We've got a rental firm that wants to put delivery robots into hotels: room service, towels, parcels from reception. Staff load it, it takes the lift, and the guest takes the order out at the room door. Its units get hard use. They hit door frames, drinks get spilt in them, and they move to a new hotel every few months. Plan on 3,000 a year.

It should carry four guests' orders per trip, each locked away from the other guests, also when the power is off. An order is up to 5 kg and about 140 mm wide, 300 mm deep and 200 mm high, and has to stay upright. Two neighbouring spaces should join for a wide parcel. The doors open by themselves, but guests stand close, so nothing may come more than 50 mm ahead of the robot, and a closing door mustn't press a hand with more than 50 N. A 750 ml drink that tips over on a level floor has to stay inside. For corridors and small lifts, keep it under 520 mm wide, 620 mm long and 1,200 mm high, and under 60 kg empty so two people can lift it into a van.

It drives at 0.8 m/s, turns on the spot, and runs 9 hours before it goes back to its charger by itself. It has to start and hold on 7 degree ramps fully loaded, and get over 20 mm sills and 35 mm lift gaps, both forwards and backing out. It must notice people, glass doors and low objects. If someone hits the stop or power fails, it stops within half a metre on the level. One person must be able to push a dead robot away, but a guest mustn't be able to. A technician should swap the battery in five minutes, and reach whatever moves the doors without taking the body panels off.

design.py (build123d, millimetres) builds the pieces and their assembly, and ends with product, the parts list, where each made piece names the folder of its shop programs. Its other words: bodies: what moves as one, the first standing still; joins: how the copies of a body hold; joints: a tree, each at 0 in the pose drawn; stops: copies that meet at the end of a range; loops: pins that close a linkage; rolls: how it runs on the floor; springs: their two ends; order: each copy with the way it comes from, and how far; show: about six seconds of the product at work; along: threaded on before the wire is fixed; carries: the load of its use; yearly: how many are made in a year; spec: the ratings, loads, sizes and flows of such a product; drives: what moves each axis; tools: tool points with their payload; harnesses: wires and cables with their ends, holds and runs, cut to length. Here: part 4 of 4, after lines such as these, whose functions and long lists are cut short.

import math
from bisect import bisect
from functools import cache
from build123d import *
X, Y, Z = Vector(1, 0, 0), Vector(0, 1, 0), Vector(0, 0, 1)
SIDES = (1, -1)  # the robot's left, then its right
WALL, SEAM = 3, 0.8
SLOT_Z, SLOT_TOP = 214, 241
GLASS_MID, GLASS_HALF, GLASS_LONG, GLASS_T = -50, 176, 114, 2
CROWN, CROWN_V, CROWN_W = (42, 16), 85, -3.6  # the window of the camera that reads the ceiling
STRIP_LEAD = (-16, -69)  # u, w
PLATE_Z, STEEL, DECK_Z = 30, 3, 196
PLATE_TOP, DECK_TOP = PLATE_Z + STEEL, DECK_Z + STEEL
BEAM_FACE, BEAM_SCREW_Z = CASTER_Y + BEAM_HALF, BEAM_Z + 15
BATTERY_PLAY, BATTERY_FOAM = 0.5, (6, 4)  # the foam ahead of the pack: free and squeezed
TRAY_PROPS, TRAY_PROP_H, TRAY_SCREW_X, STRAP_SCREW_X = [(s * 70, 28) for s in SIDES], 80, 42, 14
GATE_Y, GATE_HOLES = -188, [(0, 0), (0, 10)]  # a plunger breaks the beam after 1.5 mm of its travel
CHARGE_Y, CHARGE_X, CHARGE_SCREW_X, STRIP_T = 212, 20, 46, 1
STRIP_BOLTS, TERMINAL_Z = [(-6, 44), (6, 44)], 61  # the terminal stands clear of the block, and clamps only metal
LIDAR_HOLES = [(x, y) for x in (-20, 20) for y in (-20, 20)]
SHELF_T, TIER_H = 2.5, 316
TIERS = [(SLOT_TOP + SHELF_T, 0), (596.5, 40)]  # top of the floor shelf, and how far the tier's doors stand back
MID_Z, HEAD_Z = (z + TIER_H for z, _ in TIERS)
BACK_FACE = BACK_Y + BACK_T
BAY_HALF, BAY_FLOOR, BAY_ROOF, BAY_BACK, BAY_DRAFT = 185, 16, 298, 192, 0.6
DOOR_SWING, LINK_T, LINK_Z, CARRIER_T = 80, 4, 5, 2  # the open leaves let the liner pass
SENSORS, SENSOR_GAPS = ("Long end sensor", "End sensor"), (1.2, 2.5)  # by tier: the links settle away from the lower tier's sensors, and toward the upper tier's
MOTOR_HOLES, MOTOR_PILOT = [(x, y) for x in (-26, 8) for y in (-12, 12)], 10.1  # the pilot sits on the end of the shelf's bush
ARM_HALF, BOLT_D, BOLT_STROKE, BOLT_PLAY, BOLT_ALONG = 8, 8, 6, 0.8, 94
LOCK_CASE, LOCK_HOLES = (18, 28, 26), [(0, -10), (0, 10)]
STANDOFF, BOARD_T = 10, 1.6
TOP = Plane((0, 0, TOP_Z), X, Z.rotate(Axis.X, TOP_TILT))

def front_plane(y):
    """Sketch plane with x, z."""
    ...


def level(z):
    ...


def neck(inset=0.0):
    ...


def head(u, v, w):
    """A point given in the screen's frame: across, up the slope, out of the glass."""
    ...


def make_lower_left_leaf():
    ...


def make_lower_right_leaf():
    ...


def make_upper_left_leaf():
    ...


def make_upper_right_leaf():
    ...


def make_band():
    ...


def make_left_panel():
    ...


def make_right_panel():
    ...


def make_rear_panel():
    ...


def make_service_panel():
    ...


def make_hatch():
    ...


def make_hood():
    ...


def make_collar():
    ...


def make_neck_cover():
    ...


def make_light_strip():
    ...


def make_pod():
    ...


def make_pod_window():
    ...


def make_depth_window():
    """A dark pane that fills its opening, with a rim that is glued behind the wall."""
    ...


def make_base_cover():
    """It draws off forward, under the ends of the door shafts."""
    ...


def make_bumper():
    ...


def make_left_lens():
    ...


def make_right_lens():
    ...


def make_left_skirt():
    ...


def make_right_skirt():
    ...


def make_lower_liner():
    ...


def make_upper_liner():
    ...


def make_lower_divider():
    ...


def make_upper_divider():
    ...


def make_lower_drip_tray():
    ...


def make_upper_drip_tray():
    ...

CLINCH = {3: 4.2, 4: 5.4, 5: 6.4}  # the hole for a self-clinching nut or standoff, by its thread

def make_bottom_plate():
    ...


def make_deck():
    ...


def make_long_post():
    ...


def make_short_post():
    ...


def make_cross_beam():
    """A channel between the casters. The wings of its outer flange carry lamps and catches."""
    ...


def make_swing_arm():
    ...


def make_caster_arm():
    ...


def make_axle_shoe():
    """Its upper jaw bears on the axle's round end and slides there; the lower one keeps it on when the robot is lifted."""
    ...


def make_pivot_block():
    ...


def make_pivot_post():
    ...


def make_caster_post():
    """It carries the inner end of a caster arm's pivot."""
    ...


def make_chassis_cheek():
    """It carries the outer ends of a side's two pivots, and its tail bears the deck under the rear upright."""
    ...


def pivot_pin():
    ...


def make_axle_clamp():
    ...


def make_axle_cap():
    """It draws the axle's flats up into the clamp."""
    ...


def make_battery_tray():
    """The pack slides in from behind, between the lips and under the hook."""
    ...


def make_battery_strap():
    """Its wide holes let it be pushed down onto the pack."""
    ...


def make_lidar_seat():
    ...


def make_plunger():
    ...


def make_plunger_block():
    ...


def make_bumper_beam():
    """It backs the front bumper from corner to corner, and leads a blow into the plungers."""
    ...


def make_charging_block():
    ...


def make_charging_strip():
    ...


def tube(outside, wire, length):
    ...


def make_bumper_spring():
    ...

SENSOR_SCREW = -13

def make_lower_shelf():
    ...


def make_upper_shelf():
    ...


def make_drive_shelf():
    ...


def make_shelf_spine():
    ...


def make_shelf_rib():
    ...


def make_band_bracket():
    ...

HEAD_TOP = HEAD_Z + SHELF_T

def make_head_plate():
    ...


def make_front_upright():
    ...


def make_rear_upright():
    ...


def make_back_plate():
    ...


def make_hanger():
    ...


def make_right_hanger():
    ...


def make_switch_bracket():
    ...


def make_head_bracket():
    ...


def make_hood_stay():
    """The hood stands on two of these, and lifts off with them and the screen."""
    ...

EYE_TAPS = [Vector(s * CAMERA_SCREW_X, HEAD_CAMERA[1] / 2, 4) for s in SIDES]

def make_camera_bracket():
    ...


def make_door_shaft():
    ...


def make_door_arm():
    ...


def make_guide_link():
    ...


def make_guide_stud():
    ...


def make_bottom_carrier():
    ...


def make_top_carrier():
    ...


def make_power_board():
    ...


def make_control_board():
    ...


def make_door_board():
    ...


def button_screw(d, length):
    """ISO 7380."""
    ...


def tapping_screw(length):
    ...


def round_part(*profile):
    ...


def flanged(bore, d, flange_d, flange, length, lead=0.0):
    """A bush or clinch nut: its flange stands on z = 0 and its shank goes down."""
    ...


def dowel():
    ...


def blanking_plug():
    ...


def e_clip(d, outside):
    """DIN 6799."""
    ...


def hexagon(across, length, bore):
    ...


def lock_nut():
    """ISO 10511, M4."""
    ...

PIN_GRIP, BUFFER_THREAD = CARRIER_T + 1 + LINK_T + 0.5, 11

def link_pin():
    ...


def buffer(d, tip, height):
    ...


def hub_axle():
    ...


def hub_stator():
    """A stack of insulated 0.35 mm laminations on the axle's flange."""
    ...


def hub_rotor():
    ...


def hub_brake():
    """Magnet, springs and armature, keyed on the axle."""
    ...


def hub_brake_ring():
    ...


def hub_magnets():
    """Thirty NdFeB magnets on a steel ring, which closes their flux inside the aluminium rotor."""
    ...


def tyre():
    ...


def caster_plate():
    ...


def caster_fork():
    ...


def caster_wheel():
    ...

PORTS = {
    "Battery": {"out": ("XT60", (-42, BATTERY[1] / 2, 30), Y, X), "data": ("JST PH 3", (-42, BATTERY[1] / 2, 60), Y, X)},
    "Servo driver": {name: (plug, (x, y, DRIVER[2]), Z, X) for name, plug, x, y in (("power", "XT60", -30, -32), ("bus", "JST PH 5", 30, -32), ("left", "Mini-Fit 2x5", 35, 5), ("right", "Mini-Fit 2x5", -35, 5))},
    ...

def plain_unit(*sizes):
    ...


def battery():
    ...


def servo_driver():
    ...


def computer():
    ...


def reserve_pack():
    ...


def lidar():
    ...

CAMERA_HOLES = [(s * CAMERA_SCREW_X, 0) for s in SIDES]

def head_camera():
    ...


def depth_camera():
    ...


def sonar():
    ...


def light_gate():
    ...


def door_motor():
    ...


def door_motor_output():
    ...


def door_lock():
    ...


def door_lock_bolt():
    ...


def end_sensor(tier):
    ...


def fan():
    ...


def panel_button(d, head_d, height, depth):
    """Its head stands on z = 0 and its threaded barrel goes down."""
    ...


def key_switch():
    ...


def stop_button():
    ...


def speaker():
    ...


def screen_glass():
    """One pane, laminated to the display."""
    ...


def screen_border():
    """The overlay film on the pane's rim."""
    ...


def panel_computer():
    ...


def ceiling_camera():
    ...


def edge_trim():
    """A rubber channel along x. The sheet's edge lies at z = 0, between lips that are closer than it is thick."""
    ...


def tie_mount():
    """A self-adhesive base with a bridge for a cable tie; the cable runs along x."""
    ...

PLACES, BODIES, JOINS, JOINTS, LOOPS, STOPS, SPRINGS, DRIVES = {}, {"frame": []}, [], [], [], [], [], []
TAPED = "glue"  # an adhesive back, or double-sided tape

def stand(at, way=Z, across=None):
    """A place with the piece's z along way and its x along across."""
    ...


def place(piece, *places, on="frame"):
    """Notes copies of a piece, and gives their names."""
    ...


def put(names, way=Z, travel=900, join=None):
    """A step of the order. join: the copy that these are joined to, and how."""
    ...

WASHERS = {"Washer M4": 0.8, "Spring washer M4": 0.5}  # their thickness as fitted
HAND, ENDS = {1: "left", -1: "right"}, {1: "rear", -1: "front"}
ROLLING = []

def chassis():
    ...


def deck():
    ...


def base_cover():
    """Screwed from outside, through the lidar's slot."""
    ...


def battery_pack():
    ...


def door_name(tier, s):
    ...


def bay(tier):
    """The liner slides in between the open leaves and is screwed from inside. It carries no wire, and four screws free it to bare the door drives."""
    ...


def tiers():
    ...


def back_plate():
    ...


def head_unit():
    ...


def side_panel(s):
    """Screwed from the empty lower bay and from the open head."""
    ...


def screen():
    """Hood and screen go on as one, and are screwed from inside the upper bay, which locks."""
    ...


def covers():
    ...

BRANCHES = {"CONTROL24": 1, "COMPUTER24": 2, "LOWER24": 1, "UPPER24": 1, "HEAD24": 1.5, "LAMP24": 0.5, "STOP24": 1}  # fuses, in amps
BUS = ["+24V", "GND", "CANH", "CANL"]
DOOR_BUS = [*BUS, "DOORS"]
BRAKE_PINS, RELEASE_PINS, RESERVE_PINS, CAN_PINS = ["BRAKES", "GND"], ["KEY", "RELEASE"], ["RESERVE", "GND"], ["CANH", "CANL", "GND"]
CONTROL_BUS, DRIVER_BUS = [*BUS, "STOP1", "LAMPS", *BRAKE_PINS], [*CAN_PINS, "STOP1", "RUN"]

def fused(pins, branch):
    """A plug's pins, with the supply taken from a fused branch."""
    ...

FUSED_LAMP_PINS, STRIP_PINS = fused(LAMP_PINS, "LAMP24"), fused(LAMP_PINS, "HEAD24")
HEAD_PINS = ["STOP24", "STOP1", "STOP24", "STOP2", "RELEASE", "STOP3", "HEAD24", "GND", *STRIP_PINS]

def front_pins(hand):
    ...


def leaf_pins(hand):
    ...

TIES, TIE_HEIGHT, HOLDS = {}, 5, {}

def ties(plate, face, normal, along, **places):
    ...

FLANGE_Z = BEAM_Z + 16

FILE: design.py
ties("Deck-1", level(DECK_Z), -Z, Y, p2=(-70, 150, 9), p5=(-68, 55, 9), p3=(-56, -36, 9), c2=(-90, 150, 5), c4=(-82, 25, 5), c3=(-78, -36, 5), d2=(80, 140, 7), d3=(72, 20, 7), d4=(47, -100, 7), d5=(-60, -175, 4))
ties("Cross beam-1", front_plane(-BEAM_FACE), -Y, Z, left_gate=(45, FLANGE_Z, 2), right_gate=(-45, FLANGE_Z, 2))
ties("Cross beam-1", front_plane(-BEAM_FACE), -Y, X, left_front=(100, FLANGE_Z, 3), right_front=(-100, FLANGE_Z, 3))
ties("Cross beam-2", front_plane(BEAM_FACE), Y, Z, p4=(-70, FLANGE_Z, 4), right_rear=(-105, FLANGE_Z, 3), left_rear=(105, FLANGE_Z, 3))
ties("Back plate-1", front_plane(BACK_FACE), Y, Z, p1=(-70, 226, 12), c1=(-100, 226, 6), d1=(85, 226, 7), u1=(-78, 530, 4), u2=(-78, 620, 4), h0=(-76, 494, 5), h1=(-100, 600, 5), h2=(-92, 675, 5), h3=(-50, 803, 5),
     e1=(78, 500, 5), e2=(78, 630, 5), e5=(76, 720, 5), e3=(22, 803, 5), left_drop=(45, 622, 5), right_drop=(-45, 622, 5))
ties("Back plate-1", front_plane(BACK_FACE), Y, X, c5=(25, 226, 3))
ties("Head plate-1", level(HEAD_TOP), Z, Y, h4=(-15, 130, 5), e4=(15, 130, 5), eye=(0, -100, 4))
for plate, z, normal, tier in (("Drive shelf-1", MID_Z + SHELF_T, Z, 0), ("Upper shelf-1", TIERS[1][0] - SHELF_T, -Z, 1)):
    spots = [(35, 165, 5), (28, 62, 5), (80, TIERS[tier][1] - 35, 5), (80, TIERS[tier][1] - 120, 3)]
    ties(plate, level(z), normal, Y, **{f"{door_name(tier, s)} {k}": (s * x, y, d) for s in SIDES for k, (x, y, d) in enumerate(spots)})


def mounts(plate):
    steps = []
    for name, (at, normal, along, d) in TIES.get(plate, {}).items():
        mount = place("Tie mount", stand(at, normal, along))
        HOLDS[name] = {"tie": mount[0], "at": list(at + normal * (TIE_HEIGHT + d / 2)), "along": list(along)}
        steps.append(put(mount, normal, 60, (plate, TAPED)))
    return steps


def port(copy, name="out", **more):
    piece, number = copy.rsplit("-", 1)
    plug, at, way, row = PORTS[piece][name]
    mouth = Plane(PLACES[piece][int(number) - 1] * Plane(at, row, way).location)
    return {"on": copy, "by": plug, "at": list(mouth.origin), "out": list(mouth.z_dir), "row": list(mouth.x_dir), **more}


def header(board, number, **more):
    return {"board": board, "ref": f"J{number}", **more}


COLOURS = {"GND": "black", "CANH": "yellow", "CANL": "green", "DOORS": "orange", "LAMPS": "blue", "+5V": "orange"} | dict.fromkeys(("+24V", "BAT", "FUSED", "MAIN", "WHEELS", "DOCK", "RESERVE", *BRANCHES), "red")


def wires(nets, start, end, size, amps, first=1):
    """Pin for pin, from pin first of the one end and pin 1 of the other."""
    return [[net, f"{start}.{first + k}", f"{end}.{k + 1}", f"{size} {COLOURS.get(net.split('>')[0], ('white', 'grey', 'violet', 'brown')[k % 4])}", amps] for k, net in enumerate(nets)]


def harness(name, after, ends, runs, wires=(), cables=()):
    holds = {stop: HOLDS[stop] for run in runs for stop in (run["via"] if isinstance(run, dict) else run) if isinstance(stop, str) and stop in HOLDS}
    holds = {stop: hold | LATER if stop in TIES["Back plate-1"] else hold for stop, hold in holds.items()}
    return {"name": name, "after": after, "ends": ends, "holds": holds, "runs": runs, "wires": list(wires), "cables": list(cables)}


def covered(cover, *via):
    return {"via": list(via), "cover": cover}


def cable(kind, d, start, end, amps):
    return {"kind": kind, "d": d, "from": start, "to": end, "amps": amps}


POWER, CONTROL, BACK = "Power board-1", "Control board-1", "@back plate"
LATER = {"after": BACK}


def base_wiring():
    strips = {name: {"on": f"Charging strip-{k}", "by": "ring M4", "at": [s * CHARGE_X, CHARGE_Y - STRIP_T, TERMINAL_Z], "out": list((Z - X).normalized()), "row": list(-Y)} for k, (name, s) in enumerate(zip(("plus", "minus"), SIDES), 1)}
    yield harness(
        "Power", "@deck",
        {"feed": header(POWER, 1, **LATER), "wheels": header(POWER, 3, **LATER), "dock": header(POWER, 4, **LATER), "pack": port("Battery-1", after="Battery strap-1"), "driver": port("Servo driver-1", "power"), **strips},
        [["feed", 38, "p1"], ["wheels", 50, "p1"], ["dock", 52, "p1"], ["p1", 125, [-62, 235, 190], [-48, 256, 165], "pack"], covered("braid", "p1", 105, [-74, 205, 188], "p2", 100, "p5", 100, "p3", 150, "driver"),
         ["p1", 130, "p4"], ["p4", 115, [-10, 216, 80], "plus"], ["p4", 80, "minus"]],
        wires(["GND", "BAT"], "feed", "pack", "AWG12 silicone", 14) + wires(["GND", "WHEELS"], "wheels", "driver", "AWG12 silicone", 11)
        + wires(["DOCK"], "dock", "plus", "AWG18 silicone", 4) + wires(["GND"], "dock", "minus", "AWG18 silicone", 4, 2))
    yield harness(
        "Control", "@deck",
        {"bus": header(POWER, 5, **LATER), "lamps": header(POWER, 11, **LATER), "control": header(CONTROL, 1), "left": port("Corner lamp-3"), "right": port("Corner lamp-4"),
         "data": header(POWER, 12, **LATER), "pack": port("Battery-1", "data", after="Battery strap-1")},
        [["bus", 90, [-115, 240, 275], "c1"], ["data", 145, [-125, 242, 285], "c1"], ["c1", 110, [-70, 240, 180], "pack"], ["lamps", 55, "c1"],
         covered("twisted", "c1", 105, [-99, 205, 188], "c2", 130, "c4", 64, "c3", 150, "control"),
         ["c1", 130, "right_rear", 50, [-118, 220, 84], "right"], ["lamps", 175, [-70, 245, 245], "c5", 195, [98, 232, 200], "left_rear", 50, [118, 220, 84], "left"]],
        wires(fused(CONTROL_BUS, "CONTROL24>+24V"), "bus", "control", "AWG24", 0.5) + wires(CAN_PINS, "data", "pack", "AWG26", 0.05)
        + wires(FUSED_LAMP_PINS, "lamps", "left", "AWG24", 0.02) + wires(FUSED_LAMP_PINS, "lamps", "right", "AWG24", 0.02, 3))
    yield harness("Driver bus", CONTROL, {"control": header(CONTROL, 2), "driver": port("Servo driver-1", "bus")}, [covered("twisted", "control", 120, [30, -120, 128], "driver")],
                  wires(DRIVER_BUS, "control", "driver", "AWG26", 0.05))
    yield harness(
        "Data", "@deck",
        {f"usb{k}": port("Computer-1", f"usb{k}", keyed="any order", **LATER) for k in range(3)} | {"left": port("Depth camera-1"), "lidar": port("Lidar-1"), "right": port("Depth camera-2")},
        [["usb0", 70, "d1"], ["usb1", 65, "d1"], ["usb2", 70, "d1"], ["d1", 110, [85, 195, 184], "d2", 125, "d3", 130, "d4"], ["d4", 105, "lidar"],
         ["d4", 160, [68, -200, 150], "left"], ["d4", 155, [0, -142, 178], "d5", 105, [-66, -212, 152], "right"]],
        cables=[cable("USB cable", 3.2, f"usb{k}", end, 0.5) for k, end in enumerate(("left", "lidar", "right"))])
    for k, (s, hand) in enumerate(HAND.items(), 1):
        fork = f"{hand}_fork"
        HOLDS[fork] = {"at": [s * 35, -30, 122], "along": list(Y)}
        yield harness(
            f"{hand} wheel", f"@{hand} running gear",
            {"motor": port(f"Hub axle-{k}", pitch=1), "driver": port("Servo driver-1", hand, keyed="by label"), "brake": header(CONTROL, 4 + k, keyed="any order", after=CONTROL)},
            [covered("sleeve", "motor", 110, [s * 45, -3, 105], fork), covered("sleeve", fork, 57, "driver"), [fork, 145, [s * 42, -110, 135], "brake"]],
            [[net, f"motor.{pin}", f"driver.{pin}", size, amps] for pin, (net, size, amps) in enumerate(
                [(phase, f"AWG18 silicone {colour}", 5) for phase, colour in zip("UVW", ("yellow", "green", "blue"))]
                + [(net, f"AWG28 silicone {COLOURS.get(net, 'white')}", 0.05) for net in ("+5V", "GND", "A", "B", "HALL_U", "HALL_V", "HALL_W")], 1)]
            + wires(BRAKE_PINS, "motor", "brake", "AWG26 silicone", 0.25, 11))
        pins = front_pins(hand[0].upper())
        yield harness(
            f"{hand} front", CONTROL,
            {"control": header(CONTROL, 2 + k, keyed="by label"), "sonar": port(f"Sonar-{k}"), "gate": port(f"Light gate-{k}"), "lamp": port(f"Corner lamp-{k}")},
            [["control", 130, [s * 80, -175, 150], "sonar"], ["control", 70, [s * 45, -208, 130], f"{hand}_gate", 110, [s * 48, -195, 62], [s * 58, -168, 52], "gate"], ["control", 90, [s * 65, -212, 128], f"{hand}_front", 41, "lamp"]],
            wires(pins[:4], "control", "sonar", "AWG26", 0.02) + wires(pins[4:7], "control", "gate", "AWG26", 0.02, 5) + wires(pins[7:], "control", "lamp", "AWG24", 0.02, 8))


def pair(name, start, end, run, nets, size, amps, after=BACK):
    """A lead from end a to end b."""
    return harness(name, after, {"a": start, "b": end}, [run], wires(nets, "a", "b", size, amps))


def back_wiring():
    yield pair("Main switch", header(POWER, 2), port("Main switch-1"), ["a", 65, [-40, 250, 361], "b"], ["SWITCH", "MAIN"], "AWG18 silicone", 4)
    yield pair("Brake release", header(POWER, 10), port("Brake release-1"), ["a", 95, [-28, 248, 370], [-28, 244, 345], "b"], RELEASE_PINS, "AWG24", 0.5)
    yield pair("Reserve pack", header(POWER, 13), port("Reserve pack-1"), ["a", 125, [-30, 236, 345], "b"], RESERVE_PINS, "AWG22", 0.5)
    yield pair("Computer", header(POWER, 6), port("Computer-1", "power"), covered("twisted", "a", 70, "b"), fused(BUS, "COMPUTER24"), "AWG22", 0.9)
    yield pair("Lower door bus", header(POWER, 7, keyed="any order"), header("Door board-1", 1), covered("twisted", "a", 60, [-64, 238, 460], "b"), fused(DOOR_BUS, "LOWER24>+24V"), "AWG24", 0.6)
    yield pair("Upper door bus", header(POWER, 8, keyed="any order"), header("Door board-2", 1), covered("twisted", "a", 110, [-72, 236, 490], "u1", 95, "u2", 85, [-62, 240, 660], "b"),
               fused(DOOR_BUS, "UPPER24>+24V"), "AWG24", 0.6)
    yield pair("Lower fan", header("Door board-1", 4), port("Fan-1"), ["a", 80, [62, 236, 470], "b"], ["+24V", "FAN"], "AWG24", 0.05)
    yield pair("Upper fan", header("Door board-2", 4), port("Fan-2"), ["a", 145, [55, 240, 700], [58, 220, 735], "b"], ["+24V", "FAN"], "AWG24", 0.05)
    yield pair("Lower lamp", header("Door board-1", 5), port("Bay lamp-1"), ["a", 105, [42, 246, 490], "b"], ["+24V", "LAMP"], "AWG24", 0.05)
    yield pair("Upper lamp", header("Door board-2", 5), port("Bay lamp-2"), ["a", 165, [5, 242, 690], [20, 236, 745], "b"], ["+24V", "LAMP"], "AWG24", 0.05)


def door_wiring():
    for k, (tier, s) in enumerate(((tier, s) for tier in (0, 1) for s in SIDES), 1):
        name, pins = door_name(tier, s), leaf_pins(HAND[s][0].upper())
        rear, second, middle, front = (f"{name} {n}" for n in range(4))
        shut, opened = (f"{SENSORS[tier]}-{2 * SIDES.index(s) + n}" for n in (1, 2))
        through_window = [110, [s * 34, 246, 675], f"{HAND[s]}_drop", 85, [s * 40, 203, 583]] if tier else [140, [s * 26, 238, 535], [s * 32, 205, 572]]
        yield harness(
            f"{name} door", ("Door motor-2", "@upper shelf")[tier],
            {"board": header(f"Door board-{tier + 1}", 2 if s > 0 else 3, keyed="by label", **LATER), "motor": port(f"Door motor-{k}"), "lock": port(f"Door lock-{k}"),
             "shut": port(shut, keyed="by length"), "open": port(opened, keyed="by length")},
            [covered("braid", "board", *through_window, rear, 108, second, (120, 85)[tier], middle), [middle, 70, "motor"], [middle, 90, front], [front, 65, "shut"], [front, 105, "open"], [front, 85, "lock"]],
            wires(pins[:2], "board", "motor", "AWG26", 0.3) + wires(pins[:6], "board", "motor", "AWG26", 0.02)[2:] + wires(pins[6:9], "board", "shut", "AWG26", 0.02, 7)
            + wires(pins[9:12], "board", "open", "AWG26", 0.02, 10) + wires(pins[12:], "board", "lock", "AWG26", 0.2, 13))


def head_wiring():
    inlet = max((p for p, _ in neck(-0.08).find_intersection_points(Axis(head(STRIP_LEAD[0], 0, STRIP_LEAD[1]), TOP.y_dir))), key=lambda p: p.Y)
    strip = {"on": "Light strip-1", "by": "lead", "at": list(inlet), "out": list(-TOP.y_dir), "row": list(X)}
    inline = {"by": "JST SM 2", "at": [-22, 88, 968], "row": list(X)}
    yield pair("Light strip", inline | {"out": list(Z), "mates": "Head.strip"}, strip, ["a", 70, "b"], STRIP_PINS, "AWG24", 0.1, "Light strip-1")
    yield harness(
        "Head", BACK, {"board": header(POWER, 9), "stop": port("Stop button-1"), "screen": port("Panel computer-1", "power"), "strip": inline | {"out": list(-Z), "mates": "Light strip.a"}},
        [covered("braid", "board", 70, "h0", 115, "h1", 80, "h2", 145, "h3", 170, [-25, 185, 880], "h4"), ["h4", 115, [-8, 75, 945], "stop"], ["h4", 210, [-25, 50, 955], [-20, 45, 1005], "screen"], ["h4", 65, "strip"]],
        wires(HEAD_PINS[:6], "board", "stop", "AWG24", 0.6) + wires(HEAD_PINS[6:8], "board", "screen", "AWG22", 0.7, 7) + wires(STRIP_PINS, "board", "strip", "AWG24", 0.1, 9))
    yield harness("Network", BACK, {"a": port("Computer-1", "network"), "b": port("Panel computer-1", "network")},
                  [["a", 69, "e1", 135, "e2", 95, "e5", 110, "e3", 165, [18, 185, 880], "e4", 205, [25, 70, 950], [20, 50, 1005], "b"]], cables=[cable("Cat6", 4.5, "a", "b", 0.1)])
    yield harness("Head camera", "@pod", {"a": port("Head camera-1"), "b": port("Panel computer-1", "camera")}, [["a", 115, "eye", 155, [-20, -10, 925], "b"]], cables=[cable("USB cable", 3.2, "a", "b", 0.5)])
    yield pair("Ceiling camera", port("Ceiling camera-1"), port("Panel computer-1", "ceiling"), covered("twisted", "a", 115, list(head(8, 55, -12)), list(head(-40, 45, -12)), "b"),
               ["+5V", "D-", "D+", "GND"], "AWG28", 0.1, "Ceiling camera-1")
    yield harness("Aerial", "@head", {"a": port("Antenna-1"), "b": port("Panel computer-1", "aerial")}, [["a", 125, list(head(85, 25, -45)), "b"]], cables=[cable("coax", 1.8, "a", "b", 0.1)])
    for k, (s, hand) in enumerate(HAND.items(), 1):
        yield pair(f"{hand} speaker", port(f"Speaker-{k}"), port("Panel computer-1", hand, keyed="any order"), covered("twisted", "a", 210, list(head(s * 70, 30, -85)), "b"), ["SOUND+", "SOUND-"], "AWG26", 1, "@head")


# ---------------------------------------------------------------- the product
ORDER = [*chassis(), *deck(), *tiers(), *head_unit(), *side_panel(1), *side_panel(-1), *back_plate(), *bay(0), *bay(1), *screen(), *base_cover(), *battery_pack(), *covers()]


def copies(name, piece):
    return [at * piece for at in PLACES[name]]


if __name__ == "__main__":
    assembly = Compound(children=[
        *copies("Lower left leaf", make_lower_left_leaf()),  # Lower left leaf
        *copies("Lower right leaf", make_lower_right_leaf()),  # Lower right leaf
        *copies("Upper left leaf", make_upper_left_leaf()),  # Upper left leaf
        *copies("Upper right leaf", make_upper_right_leaf()),  # Upper right leaf
        *copies("Left panel", make_left_panel()),  # Left panel
        *copies("Right panel", make_right_panel()),  # Right panel
        *copies("Rear panel", make_rear_panel()),  # Rear panel
        *copies("Service panel", make_service_panel()),  # Service panel
        *copies("Hatch", make_hatch()),  # Hatch
        *copies("Hood", make_hood()),  # Hood
        *copies("Collar", make_collar()),  # Collar
        *copies("Neck cover", make_neck_cover()),  # Neck cover
        *copies("Base cover", make_base_cover()),  # Base cover
        *copies("Band", make_band()),  # Band
        *copies("Pod", make_pod()),  # Pod
        *copies("Bumper", make_bumper()),  # Bumper
        *copies("Left skirt", make_left_skirt()),  # Left skirt
        *copies("Right skirt", make_right_skirt()),  # Right skirt
        *copies("Pod window", make_pod_window()),  # Pod window
        *copies("Depth window", make_depth_window()),  # Depth window
        *copies("Left lens", make_left_lens()),  # Left lens
        *copies("Right lens", make_right_lens()),  # Right lens
        *copies("Lower liner", make_lower_liner()),  # Lower liner
        *copies("Upper liner", make_upper_liner()),  # Upper liner
        *copies("Lower divider", make_lower_divider()),  # Lower divider
        *copies("Upper divider", make_upper_divider()),  # Upper divider
        *copies("Lower drip tray", make_lower_drip_tray()),  # Lower drip tray
        *copies("Upper drip tray", make_upper_drip_tray()),  # Upper drip tray
        *copies("Bottom plate", make_bottom_plate()),  # Bottom plate
        *copies("Deck", make_deck()),  # Deck
        *copies("Cross beam", make_cross_beam()),  # Cross beam
        *copies("Swing arm", make_swing_arm()),  # Swing arm
        *copies("Caster arm", make_caster_arm()),  # Caster arm
        *copies("Chassis cheek", make_chassis_cheek()),  # Chassis cheek
        *copies("Bumper beam", make_bumper_beam()),  # Bumper beam
        *copies("Door shaft", make_door_shaft()),  # Door shaft
        *copies("Door arm", make_door_arm()),  # Door arm
        *copies("Guide link", make_guide_link()),  # Guide link
        *copies("Battery tray", make_battery_tray()),  # Battery tray
        *copies("Battery strap", make_battery_strap()),  # Battery strap
        *copies("Band bracket", make_band_bracket()),  # Band bracket
        *copies("Hanger", make_hanger()),  # Hanger
        *copies("Right hanger", make_right_hanger()),  # Right hanger
        *copies("Switch bracket", make_switch_bracket()),  # Switch bracket
        *copies("Head bracket", make_head_bracket()),  # Head bracket
        *copies("Hood stay", make_hood_stay()),  # Hood stay
        *copies("Camera bracket", make_camera_bracket()),  # Camera bracket
        *copies("Bottom carrier", make_bottom_carrier()),  # Bottom carrier
        *copies("Top carrier", make_top_carrier()),  # Top carrier
        *copies("Lower shelf", make_lower_shelf()),  # Lower shelf
        *copies("Upper shelf", make_upper_shelf()),  # Upper shelf
        *copies("Drive shelf", make_drive_shelf()),  # Drive shelf
        *copies("Head plate", make_head_plate()),  # Head plate
        *copies("Back plate", make_back_plate()),  # Back plate
        *copies("Lidar seat", make_lidar_seat()),  # Lidar seat
        *copies("Shelf spine", make_shelf_spine()),  # Shelf spine
        *copies("Shelf rib", make_shelf_rib()),  # Shelf rib
        *copies("Front upright", make_front_upright()),  # Front upright
        *copies("Rear upright", make_rear_upright()),  # Rear upright
        *copies("Pivot post", make_pivot_post()),  # Pivot post
        *copies("Caster post", make_caster_post()),  # Caster post
        *copies("Pivot block", make_pivot_block()),  # Pivot block
        *copies("Axle cap", make_axle_cap()),  # Axle cap
        *copies("Axle shoe", make_axle_shoe()),  # Axle shoe
        *copies("Axle clamp", make_axle_clamp()),  # Axle clamp
        *copies("Long post", make_long_post()),  # Long post
        *copies("Short post", make_short_post()),  # Short post
        *copies("Plunger", make_plunger()),  # Plunger
        *copies("Guide stud", make_guide_stud()),  # Guide stud
        *copies("Plunger block", make_plunger_block()),  # Plunger block
        *copies("Charging block", make_charging_block()),  # Charging block
        *copies("Charging strip", make_charging_strip()),  # Charging strip
        *copies("Bumper spring", make_bumper_spring()),  # Bumper spring
        *copies("Power board", make_power_board()),  # Power board
        *copies("Control board", make_control_board()),  # Control board
        *copies("Door board", make_door_board()),  # Door board
        *copies("Screw M3x6", button_screw(3, 6)),  # Screw M3x6
        *copies("Screw M3x8", button_screw(3, 8)),  # Screw M3x8
        *copies("Screw M3x10", button_screw(3, 10)),  # Screw M3x10
        *copies("Screw M3x16", button_screw(3, 16)),  # Screw M3x16
        *copies("Screw M4x8", button_screw(4, 8)),  # Screw M4x8
        *copies("Screw M4x10", button_screw(4, 10)),  # Screw M4x10
        *copies("Screw M4x12", button_screw(4, 12)),  # Screw M4x12
        *copies("Screw M4x20", button_screw(4, 20)),  # Screw M4x20
        *copies("Screw M4x30", button_screw(4, 30)),  # Screw M4x30
        *copies("Screw M4x40", button_screw(4, 40)),  # Screw M4x40
        *copies("Screw M5x16", button_screw(5, 16)),  # Screw M5x16
        *copies("Screw M5x20", button_screw(5, 20)),  # Screw M5x20
        *copies("Screw M6x12", button_screw(6, 12)),  # Screw M6x12
        *copies("Screw M6x16", button_screw(6, 16)),  # Screw M6x16
        *copies("Black screw M4x10", button_screw(4, 10)),  # Black screw M4x10
        *copies("Black screw M4x12", button_screw(4, 12)),  # Black screw M4x12
        *copies("Tapping screw 13", tapping_screw(13)),  # Tapping screw 13
        *copies("Tapping screw 25", tapping_screw(25)),  # Tapping screw 25
        *copies("Clinch nut M3", flanged(3, CLINCH[3], 6.3, 1.5, 0.9)),  # Clinch nut M3
        *copies("Clinch nut M4", flanged(4, CLINCH[4], 7.9, 2, 0.9)),  # Clinch nut M4
        *copies("Clinch nut M5", flanged(5, CLINCH[5], 8.7, 2, 0.9)),  # Clinch nut M5
        *copies("Lock nut M4", lock_nut()),  # Lock nut M4
        *copies("Washer M4", tube(9, 2.35, WASHERS["Washer M4"])),  # Washer M4
        *copies("Spring washer M4", tube(9, 2.35, WASHERS["Spring washer M4"])),  # Spring washer M4
        *copies("Standoff", tube(CLINCH[3], 0.6, STANDOFF)),  # Standoff
        *copies("Clip 5", e_clip(5, 11)),  # Clip 5
        *copies("Clip 6", e_clip(6, 12)),  # Clip 6
        *copies("Magnet", round_part((0, 0), (6, 0), (6, 3), (0, 3))),  # Magnet
        *copies("Dowel", dowel()),  # Dowel
        *copies("Blanking plug", blanking_plug()),  # Blanking plug
        *copies("Pivot pin", pivot_pin()),  # Pivot pin
        *copies("Link pin", link_pin()),  # Link pin
        *copies("Bush 6", flanged(6.03, 8.04, 12, 1, 4, 0.4)),  # Bush 6
        *copies("Bush 8", flanged(8.04, 10.05, 15, 1, 4, 0.4)),  # Bush 8
        *copies("Pivot bush", flanged(8.04, 10.05, 15, 1, 11, 0.4)),  # Pivot bush
        *copies("Shelf prop", hexagon(8, SLOT_TOP - DECK_TOP, 4)),  # Shelf prop
        *copies("Tray prop", hexagon(8, TRAY_PROP_H, 4)),  # Tray prop
        *copies("Panel nut M16", hexagon(20, 4, 16)),  # Panel nut M16
        *copies("Panel nut M19", hexagon(23, 4, 19)),  # Panel nut M19
        *copies("Panel nut M22", hexagon(26, 4, 22)),  # Panel nut M22
        *copies("Bump stop", buffer(24, 16, 80)),  # Bump stop
        *copies("Droop buffer", buffer(20, 19, 30)),  # Droop buffer
        *copies("Keel pad", plain_unit((16, 25, 11), 3)),  # Keel pad
        *copies("Middle pad", plain_unit((25, 25, 19), 3)),  # Middle pad
        *copies("Rear pad", plain_unit((25, 25, 20), 3)),  # Rear pad
        *copies("Battery foam", plain_unit((40, 20, BATTERY_FOAM[0]), 2)),  # Battery foam
        *copies("Edge trim", edge_trim()),  # Edge trim
        *copies("Hub axle", hub_axle()),  # Hub axle
        *copies("Hub stator", hub_stator()),  # Hub stator
        *copies("Hub rotor", hub_rotor()),  # Hub rotor
        *copies("Hub magnets", hub_magnets()),  # Hub magnets
        *copies("Hub bearing", tube(35, 9, 10)),  # Hub bearing
        *copies("Hub brake", hub_brake()),  # Hub brake
        *copies("Hub brake ring", hub_brake_ring()),  # Hub brake ring
        *copies("Tyre", tyre()),  # Tyre
        *copies("Caster plate", caster_plate()),  # Caster plate
        *copies("Caster fork", caster_fork()),  # Caster fork
        *copies("Caster wheel", caster_wheel()),  # Caster wheel
        *copies("Battery", battery()),  # Battery
        *copies("Reserve pack", reserve_pack()),  # Reserve pack
        *copies("Servo driver", servo_driver()),  # Servo driver
        *copies("Computer", computer()),  # Computer
        *copies("Lidar", lidar()),  # Lidar
        *copies("Head camera", head_camera()),  # Head camera
        *copies("Depth camera", depth_camera()),  # Depth camera
        *copies("Sonar", sonar()),  # Sonar
        *copies("Light gate", light_gate()),  # Light gate
        *copies("Door motor", door_motor()),  # Door motor
        *copies("Door motor output", door_motor_output()),  # Door motor output
        *copies("Door lock", door_lock()),  # Door lock
        *copies("Door lock bolt", door_lock_bolt()),  # Door lock bolt
        *copies("Long end sensor", end_sensor(0)),  # Long end sensor
        *copies("End sensor", end_sensor(1)),  # End sensor
        *copies("Fan", fan()),  # Fan
        *copies("Bay lamp", panel_button(16, 20, 19, 18)),  # Bay lamp
        *copies("Corner lamp", plain_unit((24, 30, 6), 2)),  # Corner lamp
        *copies("Light strip", make_light_strip()),  # Light strip
        *copies("Main switch", panel_button(19, 22, 8, 26)),  # Main switch
        *copies("Brake release", key_switch()),  # Brake release
        *copies("Stop button", stop_button()),  # Stop button
        *copies("Speaker", speaker()),  # Speaker
        *copies("Screen glass", screen_glass()),  # Screen glass
        *copies("Screen border", screen_border()),  # Screen border
        *copies("Panel computer", panel_computer()),  # Panel computer
        *copies("Tie mount", tie_mount()),  # Tie mount
        *copies("Crown glass", plain_unit((*CROWN, GLASS_T), 4)),  # Crown glass
        *copies("Ceiling camera", ceiling_camera()),  # Ceiling camera
        *copies("Antenna", plain_unit((15, 60, 5), 2)),  # Antenna
    ])


def taps(d, points, start=0, end=7, male=False):
    """Threads along the piece's z."""
    return [thread(d, (x, y, start), (x, y, end), male) for x, y in points]


def thread(d, start, end, male=False):
    return {"male": male, "d": d, "pitch": {3: 0.5, 4: 0.7, 5: 0.8}.get(d, 1), "from": list(start), "to": list(end)}


def made(material, finish, *names):
    return {name: {"folder": name.lower().replace(" ", "_"), "material": material, "finish": finish} for name in names}


def unit(name, material, finish, grams, threads=()):
    return {"bought": name, "material": material, "finish": finish, "grams": grams, "threads": list(threads)}


HUB_MOTOR = "6.5 inch brushless hub servo motor 24 V 100 W with encoder, spring-applied 5 N m brake, two 6003 bearings and tyre"
DOOR_MOTOR = "worm gear motor 24 V 6 W 500:1 with encoder, 4 N m slip clutch and hollow double-D output"
DOOR_LOCK = "solenoid bolt lock 24 V 5 W, 8 mm bolt, 6 mm stroke, locked by its spring, with hand release pin"
TOUCH_PANEL = "10.1 inch touch panel computer with laminated 352 x 228 cover glass, Wi-Fi and 4G, 24 V 12 W"
CASTER = "swivel castor 75 mm with double ball race and polyurethane wheel"
DOORS = [f"{door_name(tier, s)} door" for tier in (1, 0) for s in SIDES]
BOLTS = [f"{door_name(tier, s)} bolt" for tier in (1, 0) for s in SIDES]

product = {
    "name": "Hotel delivery robot",
    "yearly": 3000,
    "pieces": {
        **made("ABS", "white paint", "Lower left leaf", "Lower right leaf", "Upper left leaf", "Upper right leaf", "Left panel", "Right panel", "Rear panel", "Service panel", "Hatch", "Hood", "Collar", "Neck cover", "Base cover"),
        **made("ABS", "black plastic", "Band", "Pod", "Bumper", "Left skirt", "Right skirt"),
        **made("PC", "clear", "Pod window"),
        **made("PC", "#0a0a10 plastic", "Depth window"),
        **made("PC", "#1c1f66 plastic", "Left lens", "Right lens"),
        **made("HIPS", "light grey plastic", "Lower liner", "Upper liner"),
        **made("ABS", "light grey plastic", "Lower divider", "Upper divider"),
        **made("TPE", "dark grey plastic", "Lower drip tray", "Upper drip tray"),
        **made("mild steel S235", "black paint", "Bottom plate", "Deck", "Cross beam", "Bumper beam"),
        **made("structural steel S355", "zinc steel", "Door shaft", "Door arm"),
        **made("mild steel S235", "zinc steel", "Guide link", "Axle cap"),

        **made("steel DC01", "zinc steel", "Battery tray", "Battery strap", "Band bracket", "Hanger", "Right hanger", "Switch bracket", "Head bracket", "Hood stay", "Camera bracket", "Bottom carrier", "Top carrier"),
        **made("aluminium 5052-H32", "aluminium", "Lower shelf", "Upper shelf", "Drive shelf", "Head plate", "Back plate", "Lidar seat"),
        **made("aluminium 6061-T6", "aluminium", "Front upright", "Rear upright", "Swing arm", "Caster arm", "Chassis cheek", "Pivot post", "Caster post", "Pivot block", "Axle clamp", "Shelf spine", "Shelf rib"),
        **made("free-cutting steel 11SMnPb30", "zinc steel", "Long post", "Short post", "Plunger", "Guide stud"),
        **made("acetal (POM)", "black plastic", "Plunger block", "Axle shoe"),
        **made("phenolic laminate", "#6b4226 plastic", "Charging block"),
        **made("phosphor bronze", "nickel", "Charging strip"),
        **made("spring steel", "spring steel", "Bumper spring"),
        **made("FR4", "green plastic", "Power board", "Control board", "Door board"),
        "Screw M3x6": {"bought": "ISO7380 M3x6"},
        "Screw M3x8": {"bought": "ISO7380 M3x8"},
        "Screw M3x10": {"bought": "ISO7380 M3x10"},
        "Screw M3x16": {"bought": "ISO7380 M3x16"},
        "Screw M4x8": {"bought": "ISO7380 M4x8"},
        "Screw M4x10": {"bought": "ISO7380 M4x10"},
        "Screw M4x12": {"bought": "ISO7380 M4x12"},
        "Screw M4x20": {"bought": "ISO7380 M4x20"},
        "Screw M4x30": {"bought": "ISO7380 M4x30"},
        "Screw M4x40": {"bought": "ISO7380 M4x40"},
        "Screw M5x16": {"bought": "ISO7380 M5x16"},
        "Screw M5x20": {"bought": "ISO7380 M5x20"},
        "Screw M6x12": {"bought": "ISO7380 M6x12"},
        "Screw M6x16": {"bought": "ISO7380 M6x16"},
        "Black screw M4x10": {"bought": "ISO7380 M4x10", "finish": "blackened steel"},
        "Black screw M4x12": {"bought": "ISO7380 M4x12", "finish": "blackened steel"},
        "Tapping screw 13": {"bought": "TAPPING 4.2x13"},
        "Tapping screw 25": {"bought": "TAPPING 4.2x25"},
        "Clinch nut M3": {"bought": "CLINCH M3"},
        "Clinch nut M4": {"bought": "CLINCH M4"},
        "Clinch nut M5": {"bought": "CLINCH M5"},
        "Lock nut M4": {"bought": "ISO10511 M4"},
        "Washer M4": {"bought": "ISO7089 M4"},
        "Spring washer M4": {"bought": "DIN137 M4"},
        "Standoff": {"bought": "STANDOFF M3x10"},
        "Clip 5": {"bought": "DIN6799 5"},
        "Clip 6": {"bought": "DIN6799 6"},
        "Magnet": {"bought": "MAGNET 6x3"},
        "Dowel": {"bought": "ISO2338 4x12"},
        "Blanking plug": unit("blanking grommet for a 12 mm hole in a 3 mm wall", "silicone", "light grey plastic", 1),
        "Pivot pin": unit("grooved clevis pin 8 x 69", "stainless steel 304", "steel", 29),
        "Link pin": unit("grooved clevis pin 6 x 9.5", "stainless steel 304", "steel", 3),
        "Bush 6": unit("flanged polymer plain bearing 6 x 8 x 5", "acetal (POM)", "dark grey plastic", 0.3),
        "Bush 8": unit("flanged polymer plain bearing 8 x 10 x 5", "acetal (POM)", "dark grey plastic", 0.4),
        "Pivot bush": unit("flanged polymer plain bearing 8 x 10 x 12", "acetal (POM)", "dark grey plastic", 0.6),
        "Shelf prop": unit("hexagon spacer M4 x 42, female", "brass C360", "nickel", 15, taps(4, [(0, 0)], 0, SLOT_TOP - DECK_TOP)),
        "Tray prop": unit("hexagon spacer M4 x 80, female", "brass C360", "nickel", 30, taps(4, [(0, 0)], 0, TRAY_PROP_H)),
        "Panel nut M16": unit("panel nut M16 x 1", "brass C360", "nickel", 5, taps(16, [(0, 0)], 0, 4)),
        "Panel nut M19": unit("panel nut M19 x 1", "brass C360", "nickel", 5, taps(19, [(0, 0)], 0, 4)),
        "Panel nut M22": unit("panel nut M22 x 1", "brass C360", "nickel", 5, taps(22, [(0, 0)], 0, 4)),
        "Bump stop": unit("conical rubber bump stop 24 x 80 with M6 steel insert", "rubber NR", "black rubber", 35, taps(6, [(0, 0)], 0, BUFFER_THREAD)),
        "Droop buffer": unit("polyurethane buffer 20 x 30, 90 Shore A, with M6 steel insert", "rubber PU", "black rubber", 12, taps(6, [(0, 0)], 0, BUFFER_THREAD)),
        "Keel pad": unit("self-adhesive rubber pad 16 x 25 x 11", "rubber EPDM", "black rubber", 5),
        "Middle pad": unit("self-adhesive rubber pad 25 x 25 x 19", "rubber EPDM", "black rubber", 12),
        "Rear pad": unit("self-adhesive rubber pad 25 x 25 x 20", "rubber EPDM", "black rubber", 13),
        "Battery foam": unit("self-adhesive foam pad 40 x 20 x 6", "foam", "black rubber", 1),
        "Edge trim": unit("clip-on edge grommet for 2.5 to 3 mm sheet, 90 long", "rubber EPDM", "black rubber", 3),
        "Hub axle": unit(HUB_MOTOR, "steel C45", "steel", 300),
        "Hub stator": unit(HUB_MOTOR, "electrical steel M270-35A", "steel", 700),
        "Hub rotor": unit(HUB_MOTOR, "aluminium A380", "aluminium", 500),
        "Hub magnets": unit(HUB_MOTOR, "steel C45", "nickel", 295),
        "Hub bearing": unit(HUB_MOTOR, "bearing steel 100Cr6", "steel", 39),
        "Hub brake": unit(HUB_MOTOR, "steel C45", "zinc steel", 450),
        "Hub brake ring": unit(HUB_MOTOR, "steel C45", "steel", 45),
        "Tyre": unit(HUB_MOTOR, "rubber NR", "black rubber", 400),
        "Caster plate": unit(CASTER, "steel DC01", "zinc steel", 110),
        "Caster fork": unit(CASTER, "steel DC01", "black paint", 100),
        "Caster wheel": unit(CASTER, "TPU", "dark grey plastic", 85),
        "Battery": unit("lithium-ion battery pack 7S, 25.2 V, 25 Ah, 30 A, with protection board, thermistor, charge switch and CAN port", "ABS", "#1f4fa8 plastic", 3600),
        "Reserve pack": unit("primary lithium reserve pack of nine CR123A, 27 V 1.5 Ah, with PTC protection, in a flanged case", "ABS", "black plastic", 185),
        "Servo driver": unit("twin hub servo driver 24 V (20 to 55 V) 2 x 15 A, CAN, with quick-stop input", "aluminium 6063-T6", "black paint", 430),
        "Computer": unit("fanless navigation computer 24 V 15 W", "aluminium 6063-T6", "dark grey paint", 400),
        "Lidar": unit("planar lidar 270 deg, 25 m, USB 5 V 2.5 W", "PC", "black plastic", 220, taps(3, LIDAR_HOLES)),
        "Head camera": unit("RGB-D camera module 74 x 10 x 10, 87 x 58 deg, USB 5 V 2.5 W", "aluminium A380", "black paint", 20, [thread(3, p, p - Y * 6) for p in EYE_TAPS]),
        "Depth camera": unit("depth camera module 44 x 24 x 20, USB 5 V 1.5 W", "aluminium A380", "black paint", 35, taps(3, CAMERA_HOLES)),
        "Sonar": unit("twin ultrasonic range sensor 5 V", "ABS", "dark grey plastic", 20),
        "Light gate": unit("slotted optical switch 14 mm, 5 V, NPN", "PC", "black plastic", 5, taps(3, GATE_HOLES, 0, 8)),
        "Door motor": unit(DOOR_MOTOR, "zinc", "steel", 160, taps(3, MOTOR_HOLES)),
        "Door motor output": unit(DOOR_MOTOR, "steel C45", "steel", 15),
        "Door lock": unit(DOOR_LOCK, "steel DC01", "zinc steel", 50, taps(3, LOCK_HOLES)),
        "Door lock bolt": unit(DOOR_LOCK, "steel C45", "steel", 10),
        "End sensor": unit("flange-mount inductive proximity switch 5 V, NPN, 4 mm range, with M3 brass insert", "PBT-GF30", "orange plastic", 6, taps(3, [(SENSOR_SCREW, 0)])),
        "Long end sensor": unit("flange-mount inductive proximity switch 5 V, NPN, 4 mm range, long nose, with M3 brass insert", "PBT-GF30", "orange plastic", 6, taps(3, [(SENSOR_SCREW, 0)])),
        "Fan": unit("fan 40 x 10, 24 V 1.2 W", "PBT-GF30", "black plastic", 15),
        "Bay lamp": unit("LED panel lamp M16 with tall dome, 24 V 1 W", "PC", "white plastic", 10, taps(16, [(0, 0)], 0, -11, True)),
        "Corner lamp": unit("self-adhesive LED module 24 V 0.5 W", "PC", "white plastic", 6),
        "Light strip": unit("self-adhesive silicone LED strip 24 V 2 W", "silicone", "#b4b0dc plastic", 40),
        "Main switch": unit("latching main switch M19, 36 V 20 A", "stainless steel 304", "steel", 25, taps(19, [(0, 0)], 0, -11, True)),
        "Brake release": unit("key switch M16, 24 V 3 A, whose key comes out only when it is off", "stainless steel 304", "steel", 20, taps(16, [(0, 0)], 0, -11, True)),
        "Stop button": unit("emergency stop button M22, 3 NC contacts, 24 V 3 A", "PA6", "#d8202a plastic", 35, taps(22, [(0, 0)], 0, -11, True)),
        "Speaker": unit("boxed speaker 4 ohm 5 W", "ABS", "black plastic", 60),
        "Screen glass": unit(TOUCH_PANEL, "glass", "#2b3a5c paint", 290),
        "Screen border": unit(TOUCH_PANEL, "PC", "#0c0c0e paint", 20),
        "Panel computer": unit(TOUCH_PANEL, "aluminium A380", "dark grey paint", 540),
        "Tie mount": unit("self-adhesive cable tie mount 19 x 19", "PA6", "black plastic", 0.7),
        "Crown glass": unit("infrared filter glass 42 x 16 x 2", "glass", "#0c0c0e paint", 3),
        "Ceiling camera": unit("self-adhesive infrared camera module, USB 5 V 0.5 W", "ABS", "black plastic", 5),
        "Antenna": unit("self-adhesive on-metal Wi-Fi and 4G antenna", "ABS", "black plastic", 8),
    },
    "bodies": BODIES,
    "joins": JOINS,
    "joints": JOINTS,
    "loops": LOOPS,
    "stops": STOPS,
    "springs": SPRINGS,
    "drives": DRIVES,
    "rolls": {"along": [0, -1, 0], "wheels": ROLLING},
    "tools": [{"on": f"{name} liner-1", "at": [0, 0, z + BAY_FLOOR + WALL], "payload_kg": 10} for name, (z, _) in zip(("Lower", "Upper"), TIERS)],
    "carries": [{"on": [f"{name} liner-1"], "newtons": 100} for name in ("Lower", "Upper")],
    "harnesses": [*base_wiring(), *back_wiring(), *door_wiring(), *head_wiring()],
    "order": ORDER,
    "show": [
        {"move": {"roll": 300}, "seconds": 1.5},
        {"move": dict.fromkeys(BOLTS, BOLT_STROKE), "seconds": 0.2},
        {"move": dict.fromkeys(DOORS[:2], DOOR_SWING), "seconds": 1.5},
        {"move": dict.fromkeys(DOORS[2:], DOOR_SWING), "seconds": 1.5},
        {"move": dict.fromkeys(DOORS, 0), "seconds": 1.5},
        {"move": dict.fromkeys(BOLTS, 0), "seconds": 0.2},
        {"move": {"roll": 600}, "seconds": 1.5},
    ],
    "spec": {"size": [459, 549, 1075], "grams": 48000, "volts": 25.2, "watts": 55, "run_hours": 9},
}
